**Tracked bomb disposal robot**

**Who needs it, and why**
- Police and army disposal teams must look at, move and disrupt suspect objects from a safe distance.
- They work in streets, stairwells and vehicles, and repair in the field with hand tools.

**Volume and cost**
- 20 robots a year.
- Parts and assembly below €30,000 each.

**Getting there**
- Passes a 600 mm aisle.
- Fits a 1.3 m load bay, and stands under 1.0 m with the arm folded for driving.
- 55 kg, for two people to lift.
- 0.9 m/s on hard ground.
- Climbs stairs of 35° with 180 mm risers.
- Runs 3 h at an average of 200 W. Batteries change without tools, in gloves.
- Works outdoors in rain, mud and frost.

**Working there**
- Lifts 3 kg at 1 m from the arm's base pivot, in any direction around the robot.
- Grips objects up to 100 mm wide.
- The operator sees ahead, behind, the gripper and the aim.

**Must fit**
- A certified recoilless water disruptor: 516 mm long, 2.2 kg, with a clamping land of 36 mm diameter by 38 mm. It is fired through its supplier's keyed interlock box, and must keep its aim after refitting.
- End tools with the four-screw pattern of ISO 9409-1-31.5-4-M5.

**Safety**
- Within 0.5 s of the stop button or a lost radio link, all drives are dead and the arm still holds its load.

---

**What the stairs and the arm demand**

I carry a working mass of 63 kg, summed from the links, plus 3 kg of payload.

- Stairs: 66 × 9.81 × sin 35° = 371 N. At the 94 mm tyre radius, that is 17 N m a side.
- Step edges lie 180 / sin 35° = 314 mm apart, so 630 mm of ground contact always spans two.
- Shoulder, arm level: payload at the jaws' tips 34 N m, wrist and gripper 21, forearm with disruptor about 49, upper arm 5. Together about 109 N m.

**Decisions**

1. **Four tapered flipper tracks around four wheels.** A fixed track of 630 mm would span the edges, but couldn't reach up to a first step or steady the arm. Four flippers with 285.5 mm between centres give 1,045 mm of contact laid flat, and fold up on level floors. With the arm out in front, they also move the tipping line 284 mm forward.

2. **Tyres for hard ground, belts for the rest.** The tyres stand 3.4 mm proud of the cleats, so they alone carry on a floor. The price is that the belt's straight run moves 15 % slower than the tyre, and slips where both touch.

3. **One drive motor a side.** A motor in each wheel would need four drives. One 250 W gearmotor with two chains gives 20 N m lasting and 45 peak against the 17 needed before friction. At the peak a chain pulls 45 / 0.0326 = 1.4 kN; 081 chain breaks at 8. Two motors instead of four also serve the cost aim. They lie across the hull, offset fore and aft to pass each other.

4. **Flipper shafts inside the wheel shafts.** Each wheel turns on a hollow 7075 shaft, and the flipper's 20 mm shaft runs through it on needles. Two flippers lifting half the robot need 309 / 2 × 0.2855 = 44 N m each; the gearmotors give 70 lasting and 120 peak. The peak puts about 150 MPa of shear in the shaft's 16 mm square, whose core yields at about 340. The needles run straight on the shaft, so it is case-hardened 16MnCr5.

5. **One arm joint, used three times.** Turret, shoulder and elbow share a size 25 strain wave reducer of 160:1, a frameless motor and a brake. Worm drives would put a motor beside each joint and add play. The joint gives (1.1 − 0.03) × 160 × 0.73 = 125 N m lasting, against 109 at the shoulder and about 51 at the elbow. One set of parts in batches of 60 a year is cheaper than three designs.

6. **Aluminium tubes for the arm.** They are 55 and 60 mm across with 2 mm walls, bonded and pinned at the shoulder and elbow; the forearm's front end is screwed to the wrist. The joint's 174 N m peak gives about 57 MPa at the upper tube's pin holes, or 171 with a hole's notch factor of 3, against a yield of 276.

7. **Wires through the joints.** Twelve wires pass a slip ring in the turret, which turns endlessly, then the hollow shafts of shoulder and elbow. Long outside loops would catch on door frames; short runs remain outside at the turret, along the forearm, and at the elbow, wrist, gripper and tool mount.

8. **Worms where a load must stay put.** The wrist's worm wheel has 32 teeth; the joint gives 20 N m against about 14 needed, and its motor brake holds it. The gripper's single worm has a lead of atan(1/20) = 2.9°, and locks itself. Two fingers with 65 mm links share 11 N m, or 85 N at the jaws before friction; holding 3 kg at a friction of 0.5 takes 29.

9. **A pinned rail for the disruptor.** A split saddle clamps the 36 mm land. Two dowels between rail and bracket restore the aim after removal. The mount is for recoilless disruptors only.

10. **A screwed plate hull.** It measures 586 × 240 × 126 mm. A welded box would warp, and its axle seats would need boring afterwards. Here both seats of a side are bored in one 8 mm plate, in one set-up.

11. **Battery packs outside the hull.** Each hangs on two posts, plugs in as it is pushed home, and is held by two hand screws. 2 × 14 Ah × 25.2 V = 706 Wh, or 3.5 h at 200 W.

12. **A stop that needs no software.** Button, main switch or a watchdog that misses pulses for 0.2 s opens the drives' contactor and cuts the arm brakes' feed, so their springs close them.

**How each family is made**

- Side plates, end walls, knuckles, yoke, wrist housing: milled 6061. Reducer and bearing seats are bored.
- Wheels, bearing and motor housings, pedestal, motor caps: turned 6061. Hub caps, hollow shafts and chain wheels: 7075.
- Deck and flipper plates: laser-cut 6061. Floor, hatch, tray: laser-cut 5052.
- Track sprockets and idlers: turned acetal. Skids: milled acetal.
- Pack shells, radio cover, belt supports, camera post: sintered PA12. At 40 shells a year a mould wouldn't pay.
- Tyres: rubber cured in a simple two-part mould, the one mould I accept.
- Bought: gearmotors, reducers, frameless motors, brakes, bearings, belts, chains, throated worm wheels, cameras, radio, batteries.

**Order of assembly**

1. Screw jockeys, sides, end walls and skids to the floor.
2. Fit track motors and battery docks; lay the flipper gearmotors in loose.
3. Press axles and housings together on the bench; fit them, then close and tension the chains.
4. Fit wheels and inner flipper frames. Slide each sprocket on lying in its belt, as the belt's rib can't pass its rim later. Add shaft, hub cap and outer plate, then shim and clamp the gearmotor.
5. Fit tray and main board.
6. Build the arm joints with their leads threaded through. Fit the turret's to the deck, and close the deck.
7. Add shoulder, upper arm, elbow and forearm, then wrist, gripper, tool mount and disruptor. Close covers and hatch; hang the packs on last.

For service, the main board lifts out through the hatch, the wrist comes off whole, and ports behind the packs reach the chain jockeys.

**Check against the brief**

- Width 600 mm: met, 519 over the hub screws.
- Length 1.3 m: met, 1,163 mm with flat flippers.
- Height 1.0 m: met, about 895 mm in the driving position.
- Mass 55 kg: **missed**. The links sum to 63 kg; strong flipper drives and reducers are the cause. Half of that is 309 N a bearer. With a handle at the rear alone the front bearer would have no hold, so the deck has one at each end. Packs and disruptor must come off for a lift: 63 − 2 × 2.0 − 2.2 = 56.8 kg, the packs with their shells. The other 1.8 have to come out of lighter flipper drives, to be worked out against their 44 N m; whether 55 kg may be counted that way is for the buyer to say.
- 0.9 m/s on hard ground: met, 105 rpm on 188 mm tyres gives 1.03. On the belts alone it is 0.88.
- Stairs: to be tested. The slope takes 17 of 20 N m a side; the belts' friction on their supports comes on top, and may need part of the 45 N m peak. How long the motors bear that heat, and where the arm must lie so that the robot doesn't tip back, have to be worked out first.
- 3 h at 200 W: met in mild weather, 3.5 h by rated capacity; in frost, which lowers that capacity, to be tested.
- Tool-free battery change: met by the hand screws; gloves to be tested.
- Field repair with hand tools: met for main board and wrist, which are only screwed, and for belts, with a puller and circlip pliers. Pressed bearings need a bench: which repairs the teams must do themselves is a question to the buyer, still open.
- 3 kg at 1 m all round: met, 1.08 to 1.12 m from the shoulder to the middle of the pads, from jaws open to closed, 109 of 125 N m; what stiff grease in the reducer takes of that in frost has to be worked out. Sideways it is steady on level ground only, reaching across the turret's axis: the centre of mass moves 109 / (66 × 9.81) = 0.17 m, and the tyres' edges lie at 0.188. By a tilt sensor on the main board, the controller blocks each move of arm or tracks that brings tipping nearer, and leaves the way back free; its limits have to be worked out and tested. Antennas of 600 mm would stand in the level arm's way in two narrow sectors at the rear. They are 150 mm high instead, and end 160 + 150 = 310 mm above the ground; the elbow's underside passes over them at 398 − 54 = 344. What that costs in radio range has to be tested.
- 100 mm grip: met, 118 mm.
- Views: ahead, behind and aim met, with cameras at front, rear and disruptor. The turret's camera has to show the gripper; to be tested.
- Disruptor: land and interlock fit; repeat of aim to be tested.
- Tool pattern: met, four M5 on 31.5 mm.
- Stop in 0.5 s: to be tested; the brake's closing time needs its supplier's word. Once closed it holds the load: 1.2 × 160 = 192 N m against 109 at the shoulder.
- Rain, mud, frost: seals and gaskets are in place; to be tested.
- €30,000: not costed; parts and assembly have to be priced before release. The shared joint, two track motors, plate hull and printed shells serve it.

Other weak spots: I know no catalogue unit that matches the flipper gearmotor or the small roll actuator, and the reducer's ratings need confirming. Makers have to be asked for both drives; without an offer, their mounts must change to suit what is sold. The arm can reach its own hull and antennas, so the controller keeps it off them; these limits too have to be worked out and tested. The lighter flipper drives are not in the model yet: it still has the heavy ones.

design.py (build123d, millimetres) builds the pieces and their assembly, and ends with product, the parts list, where each made piece names the folder of its shop programs. Its other words: bodies: what moves as one, the first standing still; joins: how the copies of a body hold; joints: a tree, each at 0 in the pose drawn; loops: pins that close a linkage; couples: gears, screws, belts and cables; rolls: how it runs on the floor; order: each copy with the way it comes from, and how far; show: about six seconds of the product at work; along: threaded on before the wire is fixed; yearly: how many are made in a year; spec: the ratings, loads, sizes and flows of such a product; drives: what moves each axis; tools: tool points with their payload; harnesses: wires and cables with their ends, holds and runs, cut to length; tolerances: datums, sizes and fits that matter, by piece. Part 1 of 5:

FILE: design.py
"""Tracked bomb disposal robot: four flipper tracks, a turret arm of five axes, a parallel gripper and a tool mount.

The front is -x and the left side -y."""
from math import asin, acos, atan, atan2, cos, degrees, hypot, pi, radians, sin, tan

from build123d import *


# ---------------------------------------------------------------- standard sizes
PITCH = {2.5: 0.45, 3: 0.5, 4: 0.7, 5: 0.8, 6: 1, 12: 1.75, 25: 1.5}  # ISO 261, coarse; EN 60423
CLEAR = {2.5: 2.9, 3: 3.4, 4: 4.5, 5: 5.5, 6: 6.6}  # ISO 273, medium
COUNTERBORE = {2.5: 5.2, 3: 6.5, 4: 8, 5: 9.5, 6: 11}
CAP_HEAD = {2.5: (4.5, 2), 3: (5.5, 2.5), 4: (7, 3), 5: (8.5, 4), 6: (10, 5)}  # ISO 4762: head, key
SMALL_KEY = {3: 2, 4: 2.5, 5: 3, 6: 4}  # ISO 7380 and ISO 10642
AXLE_BEARING, IDLER_BEARING, ROTOR_BEARING = (40, 62, 12), (12, 28, 8), (17, 26, 5)  # 6908, 6001, 6803
WRIST_BEARING, WORM_BEARING, THRUST_BEARING, NOSE_BUSH = (15, 28, 7), (12, 28, 8), (6, 14, 5), (6, 8, 5)  # 6902, 7001, F6-14M, ISO 3547
NEEDLE, TUBE_BEARING, FLIPPER_BEARING = (20, 26, 20), (10, 15, 4), (55, 72, 9)  # HK2020, 6700, 6811
ROTOR_SEAL, TUBE_SEAL = (17, 25, 3), (10, 14, 3)
PANEL_HOLE = 22.3  # IEC 60947-5-1
GROMMET_HOLE, GROMMET_BORE, TIE_MOUNT_H = 10, 5, 4
PLUG_WAY = 22  # passes a Micro-Fit 2 x 6 with its latch
GLAND_THREAD = 25  # EN 62444, M25 x 1.5: its hole passes the plugs
TIGHT, RING_TIGHT, PLASTIC_TIGHT = 0.03, 0.01, 0.1  # interference of a hub, cup or bush, of a ball bearing's ring, and in plastics
LEAD_IN = 0.5
EDGE_BREAK = 0.3  # milled on the cut edges of the large plates, and not drawn

# ---------------------------------------------------------------- pose
FRONT_FLIPPER, REAR_FLIPPER = 52.5, 45  # above level
UPPER_ARM_RISE, FOREARM_DROP = 59, 18
ROLL, FINGER_SPREAD = -20, 28

# ---------------------------------------------------------------- hull
WHEELBASE, AXLE_Z = 478, 94
HULL_X, HULL_Y, WALL = 293, 120, 8  # half length, half width
WALL_REBATE = 1.5  # sets the end walls at their distance from the axles
BELLY_Z, FLOOR_T, DECK_Z, DECK_T = 34, 3, 160, 6
FLOOR_Z = BELLY_Z + FLOOR_T
WALL_LOW, WALL_HIGH = FLOOR_Z - AXLE_Z, DECK_Z - DECK_T - AXLE_Z  # from the axle line
SIDE_SCREW_X, END_SCREW_Y = (-270, -162, -54, 54, 162, 270), (-56, 56)
EDGE_SCREWS = [(x, s * (HULL_Y - WALL / 2)) for s in (-1, 1) for x in SIDE_SCREW_X]
EDGE_SCREWS += [(s * (HULL_X - WALL / 2), y) for s in (-1, 1) for y in END_SCREW_Y]
WALL_SCREW_Z = (-45, 48)
SKID_W, SKID_T, SKID_SCREW_X = 16, 5, (-252, -126, 0, 126, 252)
HULL_CAMERA_Z, PANEL_Z = 7, (42, -34)  # stop and main switch at the rear, out of the flippers' sweep; vent and charge socket in front
HULL_CAMERA_L, STOP_L, PANEL_L = 22, 36, 24  # behind the wall's face
HULL_CAMERA_SCREWS = [(-17, 0), (17, 0)]
HATCH_X, HATCH, HATCH_OPENING, HATCH_T = 104, (206, 200), (178, 172), 2  # the main board lifts straight out through it
GASKET_W, GASKET_T, REBATE_DEPTH = 5, 3, 2  # the hatch seats on the deck and squeezes the foam by a third
HATCH_SCREWS = [(i * (HATCH[0] / 2 - 4.5), j * (HATCH[1] / 2 - 4.5)) for i in (-1, 0, 1) for j in (-1, 0, 1) if i or j]
POD, POD_Z, POD_WALL = (280, 100, 56), 4, 3
POD_POSTS, POD_POST_D, POD_POST_L, POD_SEAT_Z = [(x, POD_Z) for x in (-129, 129)], 10, 38, 44
BATTERY, PACK_PAD, PACK_GAP = (220, 86, 42), (44, 36, 6), 4  # the pads are squeezed by a third
POD_ROOM = [side + 2 * PACK_GAP for side in BATTERY]
DOCK_Z, DOCK_NOSE, PACK_BOSS = 32, (18, 16), 24
RADIO_AT, RADIO, RADIO_COVER, RADIO_EAR_T = (-51, -83), (74, 28, 88), (98, 42, 115), 6
RADIO_SCREWS, RADIO_EARS, RADIO_PORTS = [(-31, 0), (31, 0)], [(-56, 0), (36, 28)], (-16, 16)
ANTENNAS, ANTENNA_STUD, ANTENNA_L = [(235, -100), (235, 100)], 12, 150  # the level arm passes over them
HANDLE_X, HANDLE_SPAN, HANDLE_H, HANDLE_D, HANDLE_BEND = 254, 150, 55, 10, 15
HANDLE_FEET = [(x, s * HANDLE_SPAN / 2) for x in (HANDLE_X, -HANDLE_X) for s in (-1, 1)]  # rear, front
TRAY_X, TRAY, TRAY_T, POST_H, STANDOFF_H = HATCH_X, (172, 128), 2, 70, 6
TRAY_Z = FLOOR_Z + POST_H
TRAY_POSTS = [(-26, -30), (-26, 30), (70, -18), (70, 18)]
TRAY_TIES = [(x, s * 58) for x in (-68, -44) for s in (-1, 1)]
MAIN_BOARD, BOARD_T = (168, 128), 1.6
MAIN_BOARD_HOLES = [(x, y) for x in (-79, 0, 79) for y in (-59, 59)] + [(-67, 0), (67, 0)]
MAIN_SOCKETS = {  # reference, x, y
    "left battery": ("J1", -58, -54), "right battery": ("J2", -58, 54), "left track": ("J3", -33, 54), "right track": ("J4", -33, -54),
    "front left flipper": ("J5", -13, -54), "rear left flipper": ("J6", 16, -54), "rear right flipper": ("J7", 16, 54), "front right flipper": ("J8", -13, 54),
    "arm": ("J9", -77, -16), "radio": ("J10", -77, -41.5), "front camera": ("J11", -77, 5), "charge": ("J12", -77, 46),
    "rear camera": ("J13", 77, -8), "stop": ("J14", 77, 8), "switch": ("J15", 78, 24)}

# ---------------------------------------------------------------- track drive; z is outward from the hull's middle
MOTOR_AT, MOTOR_FACE, BRACKET_T = (39, -17), 71, 10
MOTOR_PCD, MOTOR_PILOT, MOTOR_SHAFT = 42, 32, 14
BRACKET_FEET = (-44, -22, 0, 22, 44)
CHAIN_PITCH, CHAIN_TEETH, CHAIN_ROLLER, TOOTH_W = 12.7, 16, 7.75, 3  # ISO 606 081: it breaks at 8 kN, and pulls 1.4 at the motor's peak
CHAIN_PLATE_H, CHAIN_INSIDE, CHAIN_W, CHAIN_CLIP = 9.9, 3.3, 10.2, 1.5  # the connecting link's clip faces the hull's middle
CHAIN_R = CHAIN_PITCH / 2 / sin(pi / CHAIN_TEETH)
CHAIN_WHEEL_Z, CHAIN_WHEEL_L, CHAIN_ROWS = 82, 30, (8, 22)
CHAIN_HUB, CHAIN_TIP, CHAIN_SET_Z = 52.5, 69, 20
TOOTH_RELIEF, TOOTH_RELIEF_H = 0.75, 4  # ISO 606 side relief: it leads the teeth in between the chain's plates
JOCKEY_X, JOCKEY_D, JOCKEY_W, JOCKEY_STUD, JOCKEY_NUT = 100, 19, 11, (8, 20), (13, 6.5)
JOCKEYS = [(-JOCKEY_X, -39.8), (JOCKEY_X, -38.9)]  # where new chains are taut
JOCKEY_SLOT, JOCKEY_SHOULDER, JOCKEY_WASHER = (-42, -5), 6.1, (8.4, 16, 3)  # the slot takes up 2 % of wear
JOCKEY_POST_Z, JOCKEY_POST_T, JOCKEY_GROOVE = JOCKEY_SHOULDER + JOCKEY_WASHER[2], 7.5, 4
JOCKEY_FOOT_T, JOCKEY_FEET = 8, [(-21, 4), (21, 4)]
PORT, PORT_Y, PORT_COVER, PORT_COVER_T, PORT_GASKET_T = (20, 53), -23, (42, 62), 3, 1  # behind the packs, for a key in each jockey
PORTS, PORT_SCREWS = [(x, PORT_Y) for x, _ in JOCKEYS], [(x, y) for x in (-15.5, 15.5) for y in (-20, 20)]
GEARBOX_Y, GEARBOX_W, GEARBOX_SHIM = 49, 62, (58, 90, 1)
CLAMP_D, CLAMP_Z, CLAMP_SLIT, CLAMP_SCREW_AT = 44, (2, 16), 1, (15.5, 5)  # the gearmotor's hub, slit along a diagonal of the square
GEARBOX_SCREWS = [(y, z) for y in (-20, 20) for z in (-36, 36)]
HOUSING_SPIGOT, HOUSING_PCD, HOUSING_FLANGE_Z = 72, 83, 126
AXLE_BEARING_Z, SEAL_Z, COLLAR_D = (112, 140), 153, 45
WHEEL_Z, WHEEL_SHOULDER, RIM_D, RIM_Z, TYRE_LUGS = 184, 59, 160, (130, 188), 20
AXLE_END, CIRCLIP_Z, CIRCLIP_T = 235, 230, 1.75
AXLE_SEAT = AXLE_BEARING[0] - 0.05  # where keyed hubs slide on
NEEDLE_Z = (CHAIN_WHEEL_Z, AXLE_END - NEEDLE[2])
AXLE_KEYS = [(97, 25), (208, 40)]  # middle and length, DIN 6885 A 8 x 7; two of the second, as they drive acetal
MOTOR_KEY = (96, 25)  # DIN 6885 A 5 x 5
SQUARE, SQUARE_CORNER = 16, 0.5
INNER_SQUARE, OUTER_SQUARE = SQUARE - 0.03, SQUARE + 0.04  # ground: one is clamped in the gearmotor, one pressed into the hub cap

# ---------------------------------------------------------------- flipper; x runs from hub to tip
BELT_PITCH, BELT_TEETH, SPROCKET_TEETH, CLEATS = 10, 97, 50, 32  # ISO 17396 T10
FLIPPER_L = 285.5
SPROCKET_R, IDLER_R = SPROCKET_TEETH * BELT_PITCH / 2 / pi, 29 * BELT_PITCH / 2 / pi  # at the cords
TAPER = degrees(asin((SPROCKET_R - IDLER_R) / FLIPPER_L))
# The tyres stand 3.4 proud of the cleats: on hard ground they carry alone, and the belt's slower straight run is clear.
BELT_ROOT, BELT_TIP, BELT_RIB, BELT_BACK, CLEAT_TOP = -0.9, -3.4, -7.4, 3, 11  # from the cords
BELT_Z, BELT_W, RIB_GROOVE, BELT_PHASE = 222, 50, 12, 2
INNER_PLATE_Z, OUTER_PLATE_Z, PLATE_T = 195, 245, 4
FLIPPER_BEARING_Z, INNER_PLATE_BORE = 191.5, FLIPPER_BEARING[1] + 0.04  # the outer ring floats, as the flipper's shaft locates the frame
FRAME_W = OUTER_PLATE_Z - INNER_PLATE_Z - PLATE_T
SPROCKET_W, IDLER_W = 42, 34
CAP_D, CAP_T, CAP_BOSS, CAP_PCD, CAP_SEAT_Z, CAP_FLOOR_Z = 84, 8, 34, 68, 237, 254
PULLER_PCD = 46
SUPPORT_ALONG, SUPPORT_EYES = 142, [(-50, -24), (50, -24)]
SUPPORT_ENDS, SUPPORT_T, SUPPORT_NOTCH = (-88, 96), 5, 18
STRUT_X, STRUT_T = (-84, 92), 3  # from the eyes to the rail's ends, which bear half the robot on a step's edge
JACK_POST, FORK_BACK, FORK_SCREWS = (204, 0), 227, [(234, -8), (234, 8)]
SPACER_D, IDLER_TRAVEL, IDLER_AXLE_L = 10, 13, 55
IDLER_BORE, IDLER_JOURNAL = 24, IDLER_BEARING[0] - 0.02  # the inner rings stand still, so they slide on

# ---------------------------------------------------------------- arm joint; z = 0 is the output face, the motor lies below
OUTPUT_D, OUTPUT_PCD, PILOT_H = 63, 48, 2
NOSE_D, RING_Z, RING_D = 86, (-24, -3), 108
FLANGE_D, FLANGE_PCD, HOUSING_Z, HOUSING_FLANGE_T = 107, 96, -34, 8
CAN_D, CAN_BORE, CAN_WALL_Z, CAN_END = 84, 79, (-76, -64), -128
STATOR_D, STATOR_Z, ROTOR_D, WINDING_HEAD = 70, (-60, -44), 45, 3.5
SEAL_PLATE_D, SEAL_PLATE_Z, SEAL_PLATE_WEB = 74, (-43, -38.3), 1.2
BRAKE_D, BRAKE_Z, BRAKE_PCD = 54, -87, 46
JOINT_BOARD_D, JOINT_BOARD_Z, JOINT_BOARD_PCD = 76, -92, 68
JOINT_SOCKETS = {"in": ("J1", 8, 25), "out": ("J2", 4, -25), "motor": ("J3", -28, 13), "brake": ("J4", 24, -11), "camera": ("J5", 26.5, 18.5), "wrist": ("J6", -29, -11)}
LEAD_R, MOTOR_LEAD_ANGLE, BRAKE_LEAD_ANGLE = 31, 180, 45
CAN_SCREW_Z, CAN_SEAL_Z, CAN_GROMMET_Z, CAN_GROMMET_ANGLE = -68.5, -73, -112.5, 15
CABLE_TUBE_D, CABLE_TUBE_BORE, CABLE_TUBE_TOP = TUBE_BEARING[0], 8, -2
SLIP_PLATE_Z, SLIP_PLATE_T, SLIP_PCD, SLIP_RING_L = JOINT_BOARD_Z - BOARD_T - 35, 3, 35, 44
CODE_DISC, CODE_DISC_BORE, CODE_GAP = (30, 3), 14.5, 1.4  # the gap is from the board, with a sensor of 1 in it
MAGNET_HUB_Z, MAGNET_HUB_D, MAGNET_HUB_L, MAGNET_SET_Z = JOINT_BOARD_Z - BOARD_T - CODE_GAP, 17, 8, 5.5
DISC_SPACER = (CABLE_TUBE_D + 0.1, 12, 6)  # from the tube's bearing to the output's code disc: it sets the gap
ROTOR_BACK = MAGNET_HUB_Z + DISC_SPACER[2]
GUIDE_H, GUIDE_T, GUIDE_BORE = 14, 3, 6
OUTPUT_SEAT_Z = 8  # where the output screws' heads bear

# ---------------------------------------------------------------- turret and arm
TURRET_X, TURRET_Z, TURRET_D, PEDESTAL_PCD, PLATFORM_TOP = -135, 293, 136, 124, 12
SHOULDER_AT = (75, -38, 105)  # from the turret's output face
CHEEK_FOOT, CHEEK_SCREW_X = (-40, 52), (-31, -13, 25, 43)
CHEEK_Y = SHOULDER_AT[1] + sum(RING_Z) / 2
CHEEK_EYE = (-75, 55)  # cable way
TURRET_CAMERA_X, TURRET_CAMERA_SCREWS, CAMERA_FOOT_T = -47, [(0, -35.5), (0, 35.5)], 5
UPPER_ARM, UPPER_TUBE_D, UPPER_TUBE_Z, UPPER_SOCKET = 410, 55, 33, (56, 105)
KNUCKLE_D, KNUCKLE_BORE, KNUCKLE_H, KNUCKLE_PCD = 100, 92, 66, 90
LOOP_ANGLE, LOOP_Z = 135, 40  # where the elbow's cable loop leaves the knuckle
FOREARM, FORE_TUBE_D, FORE_TUBE_AT, FORE_SOCKET = 374, 60, (18, -38), (62, 108)
TUBE_WALL, BOND, TUBE_WAY = 2, 0.15, 40
UPPER_SPIGOT, FORE_SPIGOT = UPPER_TUBE_D - 0.8, FORE_TUBE_D - 0.8  # the tubes' ends are turned true
TUBE_PIN_IN, TUBE_SCREW_IN = 34, 44  # from the tube's end
TUBE_PIN, TUBE_SCREW_SINK, TUBE_SLEEVE_L = (4, 8), 0.4, 12
FORE_GROMMET_X, FORE_TIE_X = 166, (118, 222)

# ---------------------------------------------------------------- wrist; origin on the pitch axis, x ahead, z up
WRIST_MODULE, WRIST_TEETH, WRIST_WORM_D, WRIST_WHEEL_W, WRIST_THREAD = 1.5, 32, 18, 12, 13
WRIST_SEAT, WRIST_HUB, WRIST_KEY_L = 22, (36, 21), 20
WORM_Z = (WRIST_MODULE * WRIST_TEETH + WRIST_WORM_D) / 2
WRIST_BACK, WRIST_NOSE, WRIST_HALF, LOBE_R = -56, 33, 24, 37
WORM_BEARING_X, WORM_SHIM, WRIST_BEARING_Y = (-52, 24), (20, 28, 1), 12.5  # the shim, under the nose cap, is picked to leave no end play
WORM_BORE, NOSE_CAP, NOSE_CAP_SCREWS = WORM_BEARING[1] + 0.02, (32, 2 * WRIST_HALF, 4), [(0, -19), (0, 19)]  # the worm's bearings slide in
WHEEL_ROOM, WRIST_COVER_PCD, WRIST_COVER_T = 54, 62, 3
SOCKET_FLOOR, SOCKET_L, SOCKET_PCD, PITCH_MOTOR_PCD, PITCH_MOTOR_PILOT = 6, 60, 48, 35, 22
PITCH_SHAFT = (8, 6, 9)  # diameter, across its two flats, length in the worm
CHEEK_IN, CHEEK_T, WRIST_SQUARE, WRIST_SQUARE_PLAY, WRIST_CAP_T = 30, 6, 10, 0.04, 4
ROLL_X, ROLL_Z, ROLL_H, ROLL_D, ROLL_PCD, ROLL_FLOOR = (70, 120), 30, 76, 52, 42, 4
ROLL_SCREWS = [(x, ROLL_Z + z) for x in (79, 111) for z in (-30, 30)]
ROLL_PLUG_X, TOOL_FLANGE_X = 90, 124
TOOL_FLANGE_D, TOOL_FLANGE_PCD = 40, 31.5  # ISO 9409-1-31.5-4-M5, without its pin and centre recess

# ---------------------------------------------------------------- gripper; origin on the tool flange, x ahead
GRIP_MODULE, GRIP_TEETH, GRIP_WORM_D, GRIP_WHEEL_W, GRIP_THREAD = 1, 28, 20, 10, 8  # a lead of 2.9 degrees holds when shaken
PIVOT = (92, (GRIP_MODULE * GRIP_TEETH + GRIP_WORM_D) / 2)
IDLE_OFFSET, LINK_L, LINK_W, LINK_T, LINK_Z = (-14, 17), 65, 12, 4, 7.8
PIVOT_D, DRIVE_PIN_D, DRIVE_PIN_R, GRIP_HUB_D = 6, 3, 7.5, 22
PALM_HALF, PALM_T = 12, 3
LUG_X, MOTOR_BLOCK_X, NOSE_BLOCK_X, THRUST_SEAT_X = (10, 22), (66, 74), (100.4, 127), 105
LUG_SCREWS, BLOCK_SCREWS, NOSE_SCREWS = [(16, -21), (16, 21)], [(70, -20), (70, 20)], [(114.5, 0), (123, 0)]
GRIP_MOTOR_SCREWS, GRIP_SHAFT, GRIP_WORM_END = (-8.5, 8.5), (6, 4.5, 6.5), MOTOR_BLOCK_X[1] + 1.1 - PIVOT[0]
GRIP_MOTOR = (22, 40, 42)  # a flat servo: motor, spur gears and driver lie side by side
JAW_L, JAW_H, PAD_L, PAD_T = 80, 40, 17, 3
VEE_X, VEE_HALF, VEE_SLOPE = 45, 18, 20  # a groove across the jaw keeps a pipe from swinging
JAW_FACE = PAD_T - PIVOT[1]

# ---------------------------------------------------------------- tool mount; origin on the disruptor's axis, x ahead
TOOL_AT, TOOL_DIP = (49, 72, 198), 4  # from the wrist's axis
TOOL_BRACKET_X, TOOL_BRACKET_T, TOOL_CLAMP_Y, CLAMP_GAP = -83, 26, 43, 0.5
RAIL_X, RAIL_Z, RAIL_W = (-142, 50), -66, 22
TOOL_ARM_ROOT, TOOL_ARM_SLOPE = (-4, 42), 60
RAIL_SCREW_X, RAIL_PIN, RAIL_PIN_Z = (-134, -120), (5, 20), (-6.5, 6.5)  # the pins keep the aim
INTERLOCK_X, INTERLOCK, INTERLOCK_EAR_T, INTERLOCK_SCREWS = -82, (44, 26, 24), 4, [(-26, 0), (26, 0)]
SLEEVE_D, SADDLE_X, SADDLE_L = 36, -36, 36
SADDLE_FEET, SADDLE_SCREWS = (-10, 10), [(x, y) for x in (-10, 10) for y in (-24, 24)]
POST_X, POST_TOP, POST_SCREW_Z = (18, 62), 92, (RAIL_Z - 5, RAIL_Z + 5)
ARM_CAMERA_SCREWS, CAMERA_SHELF_T = [(-30, -10), (-30, 10)], 9

X, Y, Z = Vector(1, 0, 0), Vector(0, 1, 0), Vector(0, 0, 1)
CUT = Mode.SUBTRACT


# ================================================================ features
def polar(r, angle):
    return r * cos(radians(angle)), r * sin(radians(angle))


def circle_of(d, count, start=0):
    return [polar(d / 2, start + 360 * k / count) for k in range(count)]


def at(point, out):
    """A place on a face, with its z pointing out of the metal."""
    return Plane(origin=point, z_dir=out).location


def on(points, z, out=Z):
    return [at((x, y, z), out) for x, y in points]


def around(d, z, count, start=0):
    """Places on a round face about z."""
    return [at((x, y, z), (x, y, 0)) for x, y in circle_of(d, count, start)]


def rod(place, d, z0, z1, mode=Mode.ADD):
    with Locations(place * Pos(0, 0, (z0 + z1) / 2)):
        Cylinder(d / 2, abs(z1 - z0), mode=mode)


def disc(d, z0, z1, mode=Mode.ADD):
    rod(Pos(), d, z0, z1, mode)


def block(xs, ys, zs, r=0, axis=Axis.Z, mode=Mode.ADD):
    """A box between limits, with the edges along one axis rounded."""
    box = Solid.make_box(*(abs(b - a) for a, b in (xs, ys, zs)), Plane((min(xs), min(ys), min(zs))))
    add(box.fillet(r, box.edges().filter_by(axis)) if r else box, mode=mode)


def span(size, middle=0):
    return middle - size / 2, middle + size / 2


def drill(places, d, depth):
    with Locations(*places):
        Cylinder(d / 2, depth, align=(Align.CENTER, Align.CENTER, Align.MAX), mode=CUT)


def tap(places, d, depth, blind=True):
    drill(places, d, depth)
    if blind:
        drill(places, d - PITCH[d], depth + 2 * PITCH[d])


def counterbore(places, d, depth, sunk):
    drill(places, CLEAR[d], depth)
    drill(places, COUNTERBORE[d], sunk)


def countersink(places, d, depth, sunk=0):
    """For ISO 10642 heads."""
    mouth = 1.12 * d + sunk
    drill(places, CLEAR[d], depth)
    with Locations(*places):
        Cone(d / 2, mouth, mouth - d / 2, align=(Align.CENTER, Align.CENTER, Align.MAX), mode=CUT)


def seat(place, d, depth):
    """A bore with a lead-in."""
    drill([place], d, depth)
    with Locations(place):
        Cone(d / 2, d / 2 + LEAD_IN, LEAD_IN, align=(Align.CENTER, Align.CENTER, Align.MAX), mode=CUT)


def half_section(*corners):
    """The face to revolve about z, from corners (diameter, z) or (diameter, z, chamfer)."""
    points, outline = [Vector(c[0] / 2, 0, c[1]) for c in corners], []
    for k, (corner, here) in enumerate(zip(corners, points)):
        neighbours = (points[k - 1], points[(k + 1) % len(points)])
        outline += [here + (n - here).normalized() * corner[2] for n in neighbours] if len(corner) > 2 else [here]
    return Face(Wire.make_polygon(outline))


def taper(r0, r1, length):
    """Two circles on x and the tangents between them."""
    angle = 90 - degrees(asin((r0 - r1) / length))
    (ax, ay), (bx, by) = polar(r0, angle), polar(r1, angle)
    return Face(Wire([
        Edge.make_three_point_arc((ax, ay), (-r0, 0), (ax, -ay)), Edge.make_line((ax, -ay), (length + bx, -by)),
        Edge.make_three_point_arc((length + bx, -by), (length + r1, 0), (length + bx, by)), Edge.make_line((length + bx, by), (ax, ay))]))


KEYWAY = {14: (5, 9.3), 22: (6, 13.8), 40: (8, 23.3)}  # DIN 6885, by shaft: width, the hub's depth from the axis
KEYSEAT = {14: 4, 22: 7.5, 40: 16}  # the seat's floor, from the axis


def keyway(d, z0, z1, both=False):
    block((-KEYWAY[d][1] * both, KEYWAY[d][1]), span(KEYWAY[d][0]), (z0, z1), mode=CUT)


def key_place(d, z, side=1):
    return Plane(origin=(side * KEYSEAT[d], 0, z), x_dir=Z, z_dir=X * side).location


def keyseat(d, z, length, side=1):
    add(key_place(d, z, side) * make_key(KEYWAY[d][0], 8, length), mode=CUT)


def shaft_socket(z, d, flats, length):
    """For a gearhead's shaft with two flats, from z upward, with room for the broach's chips."""
    drill([at((0, 0, z), -Z)], flats, length + 3)
    block(span(flats), span(d), (z, z + length), flats / 5, mode=CUT)


def lead_angle(module, worm_d):
    return degrees(atan(module / worm_d))


def pitch_radius(module, teeth, worm_d):
    return module * teeth / 2 / cos(radians(lead_angle(module, worm_d)))


def throat_rise(module, worm_d, z):
    """How far a wheel's teeth rise round the worm, at z from its middle."""
    r = worm_d / 2 + module
    return r - (r * r - z * z) ** 0.5


def worm_blank(module, worm_d, half_length):
    """The corners of the threaded part. Its ends are chamfered at 45 degrees to below the root, so that the thread runs out blunt."""
    tip, foot = worm_d + 2 * module, int(worm_d - 2.5 * module)
    land = half_length - (tip - foot) / 2
    return [(foot, -half_length), (tip, -land), (tip, land), (foot, half_length)]


def worm_groove(module, worm_d, half_length):
    """One right-hand start about z, which passes +x at z = 0."""
    lead, root, tip = pi * module, worm_d / 2 - 1.25 * module, worm_d / 2 + 1.2 * module
    narrow, wide = (lead / 4 + (r - worm_d / 2) * tan(radians(20)) for r in (root, tip))
    gap = Face(Wire.make_polygon([(root, 0, -narrow), (tip, 0, -wide), (tip, 0, wide), (root, 0, narrow)]))
    one_turn = Solid.sweep(gap, Edge.make_helix(lead, lead, worm_d / 2), is_frenet=True)
    turns = int(half_length / lead + 1.4)
    for k in range(-turns, turns):
        add(Pos(0, 0, k * lead) * one_turn, mode=CUT)


def wheel_rim(module, teeth, worm_d, width):
    """A worm wheel's blank, with its throat."""
    tip, throat = pitch_radius(module, teeth, worm_d) + module, worm_d / 2 + module
    with BuildPart() as part:
        with BuildSketch(Plane.XZ):
            Rectangle(tip + module / 2, width, align=(Align.MIN, Align.CENTER))
            with Locations((tip + throat, 0)):
                Circle(throat, mode=CUT)
        revolve()
    return part.part


def worm_wheel(module, teeth, worm_d, width, phase=0):
    """Teeth that wrap the worm, with 0.2 of backlash; one tooth stands at the phase angle."""
    pitch_r, pressure = pitch_radius(module, teeth, worm_d), radians(20)
    base = pitch_r * cos(pressure)
    involute = lambda r: tan(acos(min(base / r, 1))) - acos(min(base / r, 1))
    sections = []
    for z in (k * (width + 0.2) / 6 for k in range(-3, 4)):
        rise, middle = throat_rise(module, worm_d, z), phase + 180 / teeth + degrees(z * module / worm_d / pitch_r)
        half = lambda r: degrees(pi / 2 / teeth + (0.1 - rise * tan(pressure)) / pitch_r + involute(r) - involute(pitch_r))
        radii = [pitch_r + rise + k * module for k in (-1.25, -0.1, 1.1)]
        left, right = ([(*polar(r, middle + side * half(r)), z) for r in radii] for side in (1, -1))
        sections.append(Wire([Edge.make_three_point_arc(*right), Edge.make_line(right[2], left[2]), Edge.make_three_point_arc(*left[::-1]), Edge.make_line(left[0], right[0])]))
    with BuildPart() as part:
        add(wheel_rim(module, teeth, worm_d, width))
        with PolarLocations(0, teeth):
            add(Solid.make_loft(sections), mode=CUT)
    return part.part


# ================================================================ frames
FACING_LEFT, ALONG_X = Rot(90, 0, 0), Rot(0, 90, 0)  # z to -y; z to +x
HALF_TURNS = [Pos(), Rot(0, 0, 180)]  # the right side is the left one, turned about
SIDES = [turn * Pos(0, 0, AXLE_Z) * FACING_LEFT for turn in HALF_TURNS]
ENDS = [turn * Pos(HULL_X, 0, AXLE_Z) * Plane.YZ.location for turn in HALF_TURNS]  # rear, front
AXLE_X = (-WHEELBASE / 2, WHEELBASE / 2)
CORNER_NAMES = ["front left", "rear left", "rear right", "front right"]
CORNERS = [side * Pos(x, 0, 0) for side in SIDES for x in AXLE_X]
FLIPPERS = [c * Rot(0, 0, a) for c, a in zip(CORNERS, (180 - FRONT_FLIPPER, REAR_FLIPPER, 180 - REAR_FLIPPER, FRONT_FLIPPER))]
GEARBOXES = [turn * Pos(WHEELBASE / 2, s * GEARBOX_Y, AXLE_Z) for turn, s in zip(HALF_TURNS[::-1] + HALF_TURNS, (1, -1, 1, -1))]
TRACK_MOTORS = [side * Pos(*MOTOR_AT) for side in SIDES]
CHAIN_RUNS = [(hypot(x - MOTOR_AT[0], MOTOR_AT[1]), Rot(0, 0, degrees(atan2(-MOTOR_AT[1], x - MOTOR_AT[0]))) * Rot(180 * (x < 0), 0, 0)) for x in AXLE_X]  # centres, frame
BRACKET_SCREWS = [(s * (MOTOR_AT[0] + x), -s * (MOTOR_FACE + BRACKET_T / 2)) for s in (1, -1) for x in BRACKET_FEET]
JOCKEY_POSTS = [side * Pos(x, 0, CHAIN_WHEEL_Z + row) * Rot(0, turn, 0) for side in SIDES for (x, _), row, turn in zip(JOCKEYS, CHAIN_ROWS, (0, 180))]
JOCKEY_SCREWS = [tuple((post * Pos(x, 0, z)).position)[:2] for post in JOCKEY_POSTS for x, z in JOCKEY_FEET]
SKID_SCREWS = [(x, s * (HULL_Y - WALL / 2)) for s in (-1, 1) for x in SKID_SCREW_X]
SUPPORTS = [Pos(0, 0, BELT_Z) * Rot(flip, 0, -TAPER) * Pos(SUPPORT_ALONG, SPROCKET_R + BELT_TIP - 0.2) for flip in (0, 180)]
SPACERS = [tuple((s * Pos(*eye)).position)[:2] for s in SUPPORTS for eye in SUPPORT_EYES] + [JACK_POST]

TURRET = Pos(TURRET_X, 0, TURRET_Z)
SHOULDER = TURRET * Pos(*SHOULDER_AT) * Rot(-90, 0, 0)
UPPER = SHOULDER * Rot(0, 0, -UPPER_ARM_RISE)
UPPER_END = UPPER * Pos(UPPER_ARM, 0, 2 * UPPER_TUBE_Z) * Rot(0, 180, 0)
ELBOW = Pos(UPPER_END.position) * FACING_LEFT * Rot(0, 0, 180 + FOREARM_DROP)
JOINTS = [TURRET, SHOULDER * Rot(0, 0, 90), ELBOW]  # the motors' sides
OUTPUTS = [TURRET, UPPER, UPPER_END]
UPPER_TUBE = Pos(UPPER_SOCKET[0], 0, UPPER_TUBE_Z) * ALONG_X  # in a knuckle
UPPER_TUBE_L = UPPER_ARM - 2 * UPPER_SOCKET[0]
FORE_TUBE = Pos(FORE_SOCKET[0], *FORE_TUBE_AT) * ALONG_X  # in the elbow yoke
FORE_TUBE_L = FOREARM + WRIST_BACK - SOCKET_FLOOR - FORE_SOCKET[0]
WRIST = ELBOW * Pos(FOREARM, FORE_TUBE_AT[0] + WORM_Z, FORE_TUBE_AT[1]) * Rot(90, 0, 0)
WRIST_SOCKET = Pos(WRIST_BACK, 0, WORM_Z) * Rot(0, -90, 0)  # in the wrist, z to the rear
WRIST_WORM = Pos(0, 0, WORM_Z) * ALONG_X
WRIST_SIDES = [Rot(-90, 0, 0), FACING_LEFT]  # z to the cover's side, and away from it
ROLL_AXIS = Pos(0, 0, ROLL_Z) * ALONG_X
GRIPPER = WRIST * Pos(TOOL_FLANGE_X, 0, ROLL_Z) * Rot(ROLL, 0, 0)
DRIVE_PIVOTS = [(PIVOT[0], s * PIVOT[1]) for s in (1, -1)]
IDLE_PIVOTS = [(PIVOT[0] + IDLE_OFFSET[0], s * (PIVOT[1] + IDLE_OFFSET[1])) for s in (1, -1)]
DRIVE_LINKS = [GRIPPER * Pos(*p) * Rot(0, 0, s * FINGER_SPREAD) for p, s in zip(DRIVE_PIVOTS, (1, -1))]
IDLE_LINKS = [GRIPPER * Pos(*p) * Rot(0, 0, s * FINGER_SPREAD) for p, s in zip(IDLE_PIVOTS, (1, -1))]
JAWS = [GRIPPER * Rot(flip, 0, 0) * Pos(*PIVOT) * Pos(*polar(LINK_L, FINGER_SPREAD)) for flip in (0, 180)]
PAD_SEATS = [Pos(JAW_L - PAD_L / 2, JAW_FACE)] + [Pos(VEE_X + s * VEE_HALF, JAW_FACE) * Rot(0, 0, -s * VEE_SLOPE) * Pos(-s * PAD_L / 2, 0) for s in (1, -1)]
GRIP_PHASE = 90 / GRIP_TEETH  # a quarter pitch, so that one wheel suits both sides of the worm
GRIP_WORM = GRIPPER * Pos(PIVOT[0], 0, 0) * Plane.YZ.location * Rot(0, 0, -GRIP_TEETH * (GRIP_PHASE + FINGER_SPREAD))
TOOL = WRIST * Pos(*TOOL_AT) * Rot(0, TOOL_DIP, 0)
TOOL_BRACKET = WRIST * Pos(TOOL_BRACKET_X, 0, WORM_Z)
RAIL_PINS = [at((sum(RAIL_SCREW_X) / 2, -RAIL_W / 2, z), Y) for z in RAIL_PIN_Z]  # on the rail
ARM_CAMERA = TOOL * Pos(sum(POST_X) / 2, 0, POST_TOP)


def round_socket(tube_d, z, sunk=0):
    """Four places for pins or screws round a tube's socket, whose wall is 4."""
    return around(tube_d + 8 - 2 * sunk, z, 4, 45)


# ================================================================ hull
def make_floor():
    with BuildPart() as part:
        block(span(2 * HULL_X), span(2 * HULL_Y), (0, FLOOR_T), 1)
        drill(on(EDGE_SCREWS + SKID_SCREWS + [(TRAY_X + x, y) for x, y in TRAY_POSTS], FLOOR_T), CLEAR[4], FLOOR_T)
        drill(on(BRACKET_SCREWS + JOCKEY_SCREWS, FLOOR_T), CLEAR[5], FLOOR_T)
    return part.part


def make_skid():
    """The belly slides over edges on these, clear of its screws' heads; z = 0 lies on the floor plate"""
    with BuildPart() as part:
        block(span(2 * HULL_X), span(SKID_W), (0, SKID_T))
        chamfer(part.edges().filter_by(Axis.Y).group_by(Axis.Z)[-1], 3)
        drill(on([(x, 0) for x in SIDE_SCREW_X], SKID_T), 9, SKID_T)
        countersink(on([(x, 0) for x in SKID_SCREW_X], SKID_T), 4, SKID_T, 1)
    return part.part


def make_side_plate():
    """z = 0 is the outer face, y = 0 the axle line."""
    post = POD_POSTS[1][0]
    with BuildPart() as part:
        block(span(2 * HULL_X), (WALL_LOW, WALL_HIGH), (-WALL, 0))
        for s in (-1, 1):
            for near, far, low in ((18, JOCKEY_X - 25, -43), (18, post - 10, 13), (post + 10, 186, -43)):  # pockets
                block((s * near, s * far), (low, 43), (-WALL, -3), 10, mode=CUT)
            block((s * (HULL_X - WALL), s * HULL_X), (WALL_LOW, WALL_HIGH), (-WALL, WALL_REBATE - WALL), mode=CUT)
        for x, y in PORTS:
            block(span(PORT[0], x), span(PORT[1], y), (-WALL, 0), 3.5, mode=CUT)
            block(span(PORT_COVER[0] + 0.6, x), span(PORT_COVER[1] + 0.6, y), (-PORT_COVER_T - PORT_GASKET_T, 0), 4.3, mode=CUT)
            tap([Pos(x, y) * p for p in on(PORT_SCREWS, 0)], 3, WALL, blind=False)
        for place in on([(x, 0) for x in AXLE_X], 0):
            seat(place, HOUSING_SPIGOT, WALL)
        tap(on([(axle + x, y) for axle in AXLE_X for x, y in circle_of(HOUSING_PCD, 6)], 0), 4, WALL, blind=False)
        drill(on([(s * (HULL_X - WALL / 2), y) for s in (-1, 1) for y in WALL_SCREW_Z], 0), CLEAR[4], WALL)
        drill(on([(0, DOCK_Z)], 0), PANEL_HOLE, WALL)
        countersink(on(POD_POSTS, -WALL, -Z), 5, WALL)
        tap([at((x, WALL_LOW, -WALL / 2), -Y) for x in SIDE_SCREW_X + SKID_SCREW_X] + [at((x, WALL_HIGH, -WALL / 2), Y) for x in SIDE_SCREW_X], 4, 11)
    return part.part


def make_port_cover():
    with BuildPart() as part:
        block(*map(span, PORT_COVER), (-PORT_COVER_T, 0), 4)
        countersink(on(PORT_SCREWS, 0), 3, PORT_COVER_T)
    return part.part


def make_port_gasket():
    with BuildPart() as part:
        block(*map(span, PORT_COVER), (0, PORT_GASKET_T), 4)
        block(*map(span, PORT), (0, PORT_GASKET_T), 3.5, mode=CUT)
        drill(on(PORT_SCREWS, PORT_GASKET_T), CLEAR[3], PORT_GASKET_T)
    return part.part


def make_end_wall():
    """z = 0 is the outer face, y = 0 the axle line"""
    half = HULL_Y - WALL + WALL_REBATE
    with BuildPart() as part:
        block((-half, half), (WALL_LOW, WALL_HIGH), (-WALL, 0))
        for s in (-1, 1):
            block((s * 24, s * 96), (-20, 20), (-WALL, -3), 9, mode=CUT)
            drill(on([(s * GEARBOX_Y + x, y) for x, y in GEARBOX_SCREWS], 0), CLEAR[5], WALL)
            tap([at((s * half, y, -WALL / 2), X * s) for y in WALL_SCREW_Z], 4, 11)
        drill(on([(0, y) for y in (HULL_CAMERA_Z, *PANEL_Z)], 0), PANEL_HOLE, WALL)
        tap(on([(x, HULL_CAMERA_Z + y) for x, y in HULL_CAMERA_SCREWS], 0), 3, WALL, blind=False)
        for y, out in ((WALL_LOW, -Y), (WALL_HIGH, Y)):
            tap([at((x, y, -WALL / 2), out) for x in END_SCREW_Y], 4, 11)
    return part.part


def make_deck():
    radio = Pos(*RADIO_AT)
    with BuildPart() as part:
        with BuildSketch():
            RectangleRounded(2 * HULL_X, 2 * HULL_Y, 1)
            with Locations((HATCH_X, 0)):
                RectangleRounded(*HATCH_OPENING, 8, mode=CUT)
            with Locations((TURRET_X, 0)):  # for the slip ring and its wires
                Circle(52, mode=CUT)
            with Locations(radio):  # for the radio's plugs
                RectangleRounded(46, 18, 4, mode=CUT)
        extrude(amount=DECK_T)
        block(span(HATCH_OPENING[0] + 2 * GASKET_W, HATCH_X), span(HATCH_OPENING[1] + 2 * GASKET_W), (DECK_T - REBATE_DEPTH, DECK_T), 8 + GASKET_W, mode=CUT)
        drill(on(EDGE_SCREWS, DECK_T) + [radio * p for p in on(RADIO_SCREWS, DECK_T)], CLEAR[4], DECK_T)
        drill(on([(TURRET_X + x, y) for x, y in circle_of(PEDESTAL_PCD, 8, 22.5)] + HANDLE_FEET, DECK_T), CLEAR[5], DECK_T)
        tap(on([(HATCH_X + x, y) for x, y in HATCH_SCREWS], DECK_T) + [radio * p for p in on(RADIO_EARS, DECK_T)], 4, DECK_T, blind=False)
        tap(on(ANTENNAS, DECK_T), 12, DECK_T, blind=False)
    return part.part


def make_hatch():
    with BuildPart() as part:
        block(span(HATCH[0]), span(HATCH[1]), (0, HATCH_T), 4.5)
        drill(on(HATCH_SCREWS, HATCH_T), CLEAR[4], HATCH_T)
    return part.part


def make_hatch_gasket():
    with BuildPart() as part:
        block(*[span(side + 2 * GASKET_W) for side in HATCH_OPENING], (0, GASKET_T), 8 + GASKET_W)
        block(*map(span, HATCH_OPENING), (0, GASKET_T), 8, mode=CUT)
    return part.part


def post_holes(z0, z1):
    """A hole and a slot, for the scatter of a print of this length."""
    rod(Pos(*POD_POSTS[0]), POD_POST_D + 0.5, z0, z1, CUT)
    block(span(POD_POST_D + 2.5, POD_POSTS[1][0]), span(POD_POST_D + 0.5, POD_Z), (z0, z1), POD_POST_D / 2, mode=CUT)


def make_battery_pod():
    """With its lid a sealed pack, which hangs on two posts and plugs in as it is pushed home; z = 0 is the hull's side."""
    length, height, depth = POD
    top, inner = POD_Z + height / 2, POD_ROOM[0] / 2 + POD_WALL
    with BuildPart() as part:
        block(span(length), span(height, POD_Z), (POD_WALL, depth), 5)
        fillet(part.edges().group_by(Axis.Z)[-1], 3)
        block(span(POD_ROOM[0]), span(POD_ROOM[1], POD_Z), (0, depth - POD_WALL), 2, mode=CUT)
        for s in (-1, 1):
            for y in (-28, 28):
                block((s * inner, s * (length / 2 - POD_WALL)), span(38, POD_Z + y), (0, POD_SEAT_Z - POD_WALL), 2, mode=CUT)
            block((s * inner, s * length), span(56, POD_Z), (POD_SEAT_Z, depth), 5, mode=CUT)  # for fingers at the hand screw
            block(span(length - 50), span(5, POD_Z + s * 27), (depth, depth + 2), 2)  # rubbing strakes
            block(span(40, s * 42), (top - 6, top), (11, 43), 8, Axis.Y)
            block(span(34, s * 42), (top - 3.5, top), (14, 40), 5, Axis.Y, CUT)  # finger grips
        post_holes(0, POD_POST_L + 0.5)
        drill(on(POD_POSTS, POD_SEAT_Z), 8, POD_SEAT_Z)
    return part.part


def make_pod_lid():
    """Bonded all round, and round the battery's socket"""
    length, height = (side - 0.6 for side in POD_ROOM[:2])
    with BuildPart() as part:
        block(span(length), span(height, POD_Z), (POD_WALL, 2 * POD_WALL), 3)
        block(span(length - 4), span(height - 4, POD_Z), (POD_WALL, 2 * POD_WALL), 1, mode=CUT)
        block(span(POD[0]), span(POD[1], POD_Z), (0, POD_WALL), 5)
        rod(Pos(0, DOCK_Z), 36, POD_WALL, 2 * POD_WALL)
        rod(Pos(0, DOCK_Z), 31, 0, POD_WALL, CUT)
        rod(Pos(0, DOCK_Z), PACK_BOSS + 0.4, 0, 2 * POD_WALL, CUT)
        post_holes(0, POD_WALL)
    return part.part


def make_pack_pad():
    with BuildPart() as part:
        block(span(PACK_PAD[0]), span(PACK_PAD[1]), (0, PACK_PAD[2]), 3)
    return part.part


def make_pod_post():
    with BuildPart() as part:
        revolve(half_section((0, 0), (POD_POST_D, 0, 0.3), (POD_POST_D, POD_POST_L, 1), (0, POD_POST_L)))
        tap([at((0, 0, 0), -Z), at((0, 0, POD_POST_L), Z)], 5, 12)
    return part.part


def make_radio_cover():
    length, width, height = RADIO_COVER
    with BuildPart() as part:
        for wall, mode in ((0, Mode.ADD), (2.5, CUT)):
            with BuildSketch(Plane.XZ) as side:
                Rectangle(length - 2 * wall, height - wall, align=(Align.CENTER, Align.MIN))
                fillet(side.vertices().group_by(Axis.Y)[-1].sort_by(Axis.X)[-1], 30 - wall)
                fillet(side.vertices().group_by(Axis.Y)[-1].sort_by(Axis.X)[0], 6 - wall)
            extrude(amount=width / 2 - wall, both=True, mode=mode)
            if not wall:
                fillet([e for e in part.edges() if e.center().Z > 1 and abs(e.center().Y) > 1], 4)
                block((RADIO_EARS[0][0] - 6, 0), span(16), (0, RADIO_EAR_T), 6)
                block(span(16, RADIO_EARS[1][0]), (0, RADIO_EARS[1][1] + 6), (0, RADIO_EAR_T), 6)  # inboard, clear of the hatch
        drill(on(RADIO_EARS, RADIO_EAR_T), CLEAR[4], RADIO_EAR_T)
    return part.part


def make_handle():
    with BuildPart() as part:
        with BuildLine(Plane.YZ):
            FilletPolyline((-HANDLE_SPAN / 2, 0), (-HANDLE_SPAN / 2, HANDLE_H), (HANDLE_SPAN / 2, HANDLE_H), (HANDLE_SPAN / 2, 0), radius=HANDLE_BEND)
        with BuildSketch():
            with Locations((0, -HANDLE_SPAN / 2)):
                Circle(HANDLE_D / 2)
        sweep()
        tap(on([(0, y) for _, y in HANDLE_FEET[:2]], 0, -Z), 5, 10)
    return part.part


def make_tray():
    """Carries the main board"""
    with BuildPart() as part:
        block(span(TRAY[0]), span(TRAY[1]), (0, TRAY_T), 4)
        drill(on(TRAY_POSTS, TRAY_T), CLEAR[4], TRAY_T)
        drill(on(MAIN_BOARD_HOLES, TRAY_T), 4.2, TRAY_T)
        for x, y in TRAY_TIES:
            block(span(8, x), span(3, y), (0, TRAY_T), 1, mode=CUT)
    return part.part


def make_main_board():
    with BuildPart() as part:
        block(span(MAIN_BOARD[0]), span(MAIN_BOARD[1]), (0, BOARD_T), 3)
        drill(on(MAIN_BOARD_HOLES, BOARD_T), 3.2, BOARD_T)
    return part.part


# ================================================================ track drive
def make_motor_bracket():
    foot = WALL_LOW - MOTOR_AT[1]
    with BuildPart() as part:
        with BuildSketch() as side:
            half = [(BRACKET_FEET[-1] + 6, foot), (BRACKET_FEET[-1] + 6, foot + 16), (20, 28)]
            Polygon(*half, *[(-x, y) for x, y in half[::-1]], align=None)
            fillet([v for v in side.vertices() if v.Y > foot + 1], 12)
        extrude(amount=BRACKET_T)
        seat(at((0, 0, 0), -Z), MOTOR_PILOT, BRACKET_T)
        countersink(on(circle_of(MOTOR_PCD, 4, 45), BRACKET_T), 5, BRACKET_T)
        tap([at((x, foot, BRACKET_T / 2), -Y) for x in BRACKET_FEET], 5, 11)
    return part.part

def chain_teeth(row):
    """One row of teeth, with a roller's seat on +x."""
    seat_r = CHAIN_ROLLER / 2 + 0.1
    x, y = polar(seat_r, 115)
    flank_x, flank_y = polar(5, 25)
    gap = Face(Wire([
        Edge.make_three_point_arc((x, y), (-seat_r, 0), (x, -y)),
        *Wire.make_polygon([(x, -y), (x + flank_x, -y - flank_y), (x + flank_x, y + flank_y), (x, y)], close=False).edges()]))
    side = [(CHAIN_HUB - 2, TOOTH_W / 2), (CHAIN_TIP - 2 * TOOTH_RELIEF_H, TOOTH_W / 2), (CHAIN_TIP, TOOTH_W / 2 - TOOTH_RELIEF)]
    revolve(half_section(*[(d, row - z) for d, z in side], *[(d, row + z) for d, z in side[::-1]]))
    gaps = [Rot(0, 0, 360 * k / CHAIN_TEETH) * Pos(CHAIN_R, 0, row - TOOTH_W / 2) * gap for k in range(CHAIN_TEETH)]
    extrude(gaps, amount=TOOTH_W, dir=Z, mode=CUT)


def make_chain_wheel():
    bore, length = AXLE_BEARING[0], CHAIN_WHEEL_L
    with BuildPart() as part:
        revolve(half_section((bore, 0, LEAD_IN), (50, 0), (50, 1), (CHAIN_HUB, 1), (CHAIN_HUB, length - 1), (50, length - 1), (50, length), (bore, length, LEAD_IN)))
        chain_teeth(CHAIN_ROWS[0])
        keyway(bore, 0, length)
        tap(around(CHAIN_HUB, CHAIN_SET_Z, 1, 90), 5, 8, blind=False)
    return part.part


def make_motor_chain_wheel():
    length = CHAIN_WHEEL_L - 1
    with BuildPart() as part:
        revolve(half_section((MOTOR_SHAFT, 0, LEAD_IN), (CHAIN_HUB, 0, LEAD_IN), (CHAIN_HUB, length, LEAD_IN), (MOTOR_SHAFT, length, LEAD_IN)))
        for row in CHAIN_ROWS:
            chain_teeth(row)
        keyway(MOTOR_SHAFT, 0, length)
        tap(around(CHAIN_HUB, CHAIN_WHEEL_L / 2, 1, 90), 5, 22, blind=False)
    return part.part


def make_jockey_post():
    """Its roller lifts a chain's lower run, and a groove keeps the square nut from turning; y = 0 is the axle line, z = 0 the chain's middle."""
    web, foot = JOCKEY_POST_Z + JOCKEY_POST_T, WALL_LOW + JOCKEY_FOOT_T
    back, top = web + JOCKEY_GROOVE, JOCKEY_SLOT[1] + 11
    with BuildPart() as part:
        block(span(2 * JOCKEY_FEET[1][0] + 14), (WALL_LOW, foot), (-2, back))
        block(span(24), (foot, top), (JOCKEY_POST_Z, back))
        fillet([e for e in part.edges().filter_by(Axis.Z) if abs(e.center().Y - foot) < 0.1 and e.length < web], 3.5)
        rod(Pos(0, JOCKEY_SLOT[0]), JOCKEY_D + 3, -2, JOCKEY_POST_Z, CUT)
        block(span(JOCKEY_NUT[0] + 0.3), (WALL_LOW, top), (web, back), mode=CUT)
        with BuildSketch(Plane.XY.offset(JOCKEY_POST_Z)):
            with Locations((0, sum(JOCKEY_SLOT) / 2)):
                SlotCenterToCenter(JOCKEY_SLOT[1] - JOCKEY_SLOT[0], JOCKEY_STUD[0] + 0.2, rotation=90)
        extrude(amount=JOCKEY_POST_T, mode=CUT)
        tap([at((x, foot, z), Y) for x, z in JOCKEY_FEET], 5, JOCKEY_FOOT_T, blind=False)
    return part.part


def make_gearbox_shim():
    """Laminated stock, peeled in leaves of 0.05 to the gap that is left at the end wall once the shaft has centred the gearmotor."""
    width, height, thickness = GEARBOX_SHIM
    with BuildPart() as part:
        block(span(width), span(height), (0, thickness), 3)
        drill(on(GEARBOX_SCREWS, thickness), CLEAR[6], thickness)
    return part.part


def make_bearing_housing():
    outer, width = AXLE_BEARING[1] - RING_TIGHT, AXLE_BEARING[2]
    inner_end, nose = AXLE_BEARING_Z[0], SEAL_Z + 7
    with BuildPart() as part:
        revolve(half_section(
            (outer, inner_end, LEAD_IN), (HOUSING_SPIGOT - 0.04, inner_end, LEAD_IN), (HOUSING_SPIGOT - 0.04, HULL_Y), (93, HULL_Y), (93, HOUSING_FLANGE_Z, LEAD_IN),
            (69, HOUSING_FLANGE_Z), (69, nose, LEAD_IN), (outer, nose, LEAD_IN), (outer, AXLE_BEARING_Z[1]), (58, AXLE_BEARING_Z[1]), (58, inner_end + width), (outer, inner_end + width)))
        drill(on(circle_of(HOUSING_PCD, 6), HOUSING_FLANGE_Z), CLEAR[4], HOUSING_FLANGE_Z - HULL_Y)
    return part.part


def make_sprocket_shaft():
    """Hollow: the flipper's shaft runs through it. The collar's outer end leads the seal's lip on."""
    d, cup = AXLE_BEARING[0], NEEDLE[1] - TIGHT
    collar = AXLE_BEARING_Z[1] + AXLE_BEARING[2]
    with BuildPart() as part:
        revolve(half_section(
            (cup, CHAIN_WHEEL_Z, LEAD_IN), (AXLE_SEAT, CHAIN_WHEEL_Z, 1), (AXLE_SEAT, AXLE_BEARING_Z[0]), (d + RING_TIGHT, AXLE_BEARING_Z[0] + 1), (d + RING_TIGHT, collar), (COLLAR_D, collar, LEAD_IN),
            (COLLAR_D, WHEEL_Z - 2), (COLLAR_D - 1, WHEEL_Z), (AXLE_SEAT, WHEEL_Z), (AXLE_SEAT, CIRCLIP_Z), (37.5, CIRCLIP_Z), (37.5, CIRCLIP_Z + 1.85), (AXLE_SEAT, CIRCLIP_Z + 1.85),  # DIN 471 groove
            (AXLE_SEAT, AXLE_END, 1), (cup, AXLE_END, LEAD_IN), (cup, NEEDLE_Z[1]), (24, NEEDLE_Z[1]), (24, NEEDLE_Z[0] + NEEDLE[2]), (cup, NEEDLE_Z[0] + NEEDLE[2])))
        for z, length in AXLE_KEYS:
            keyseat(d, z, length)
        keyseat(d, *AXLE_KEYS[1], -1)
    return part.part


def square_end(size, z0, z1, corner=0):
    flat = Solid.make_box(size, 2 * size, z1 - z0, Plane((size / 2, -size, z0)))
    with PolarLocations(0, 4):
        add(flat.fillet(corner, flat.edges().filter_by(Axis.Y)) if corner else flat, mode=CUT)


def make_flipper_shaft(inner=INNER_SQUARE, outer=OUTER_SQUARE, corner=SQUARE_CORNER):
    inner_end, outer_end, d = CLAMP_Z[0] + 0.5, CAP_FLOOR_Z - 0.5, NEEDLE[0] - 0.01
    with BuildPart() as part:
        revolve(half_section((0, inner_end), (d, inner_end, 1), (d, outer_end, 1), (0, outer_end)))
        square_end(inner, inner_end - 1, GEARBOX_Y + 1, corner)
        square_end(outer, CAP_SEAT_Z, outer_end + 1, corner)
        tap(on([(0, 0)], outer_end), 6, 13)
    return part.part


# ================================================================ wheels and flippers
def make_wheel():
    bore, hub_end = AXLE_BEARING[0], BELT_Z - SPROCKET_W / 2
    journal = FLIPPER_BEARING[0] + RING_TIGHT  # for the 6811's inner ring
    with BuildPart() as part:
        revolve(half_section(
            (bore, WHEEL_Z, LEAD_IN), (RIM_D - 5, WHEEL_Z), (RIM_D - 5, RIM_Z[0], LEAD_IN), (RIM_D, RIM_Z[0], LEAD_IN), (RIM_D, RIM_Z[1], LEAD_IN),
            (WHEEL_SHOULDER, RIM_Z[1]), (WHEEL_SHOULDER, FLIPPER_BEARING_Z), (journal, FLIPPER_BEARING_Z), (journal, hub_end, LEAD_IN), (bore, hub_end, LEAD_IN)))
        drill(on(circle_of(108, 6, 30), RIM_Z[1]), 36, RIM_Z[1] - WHEEL_Z)
        keyway(bore, WHEEL_Z, hub_end, both=True)
    return part.part
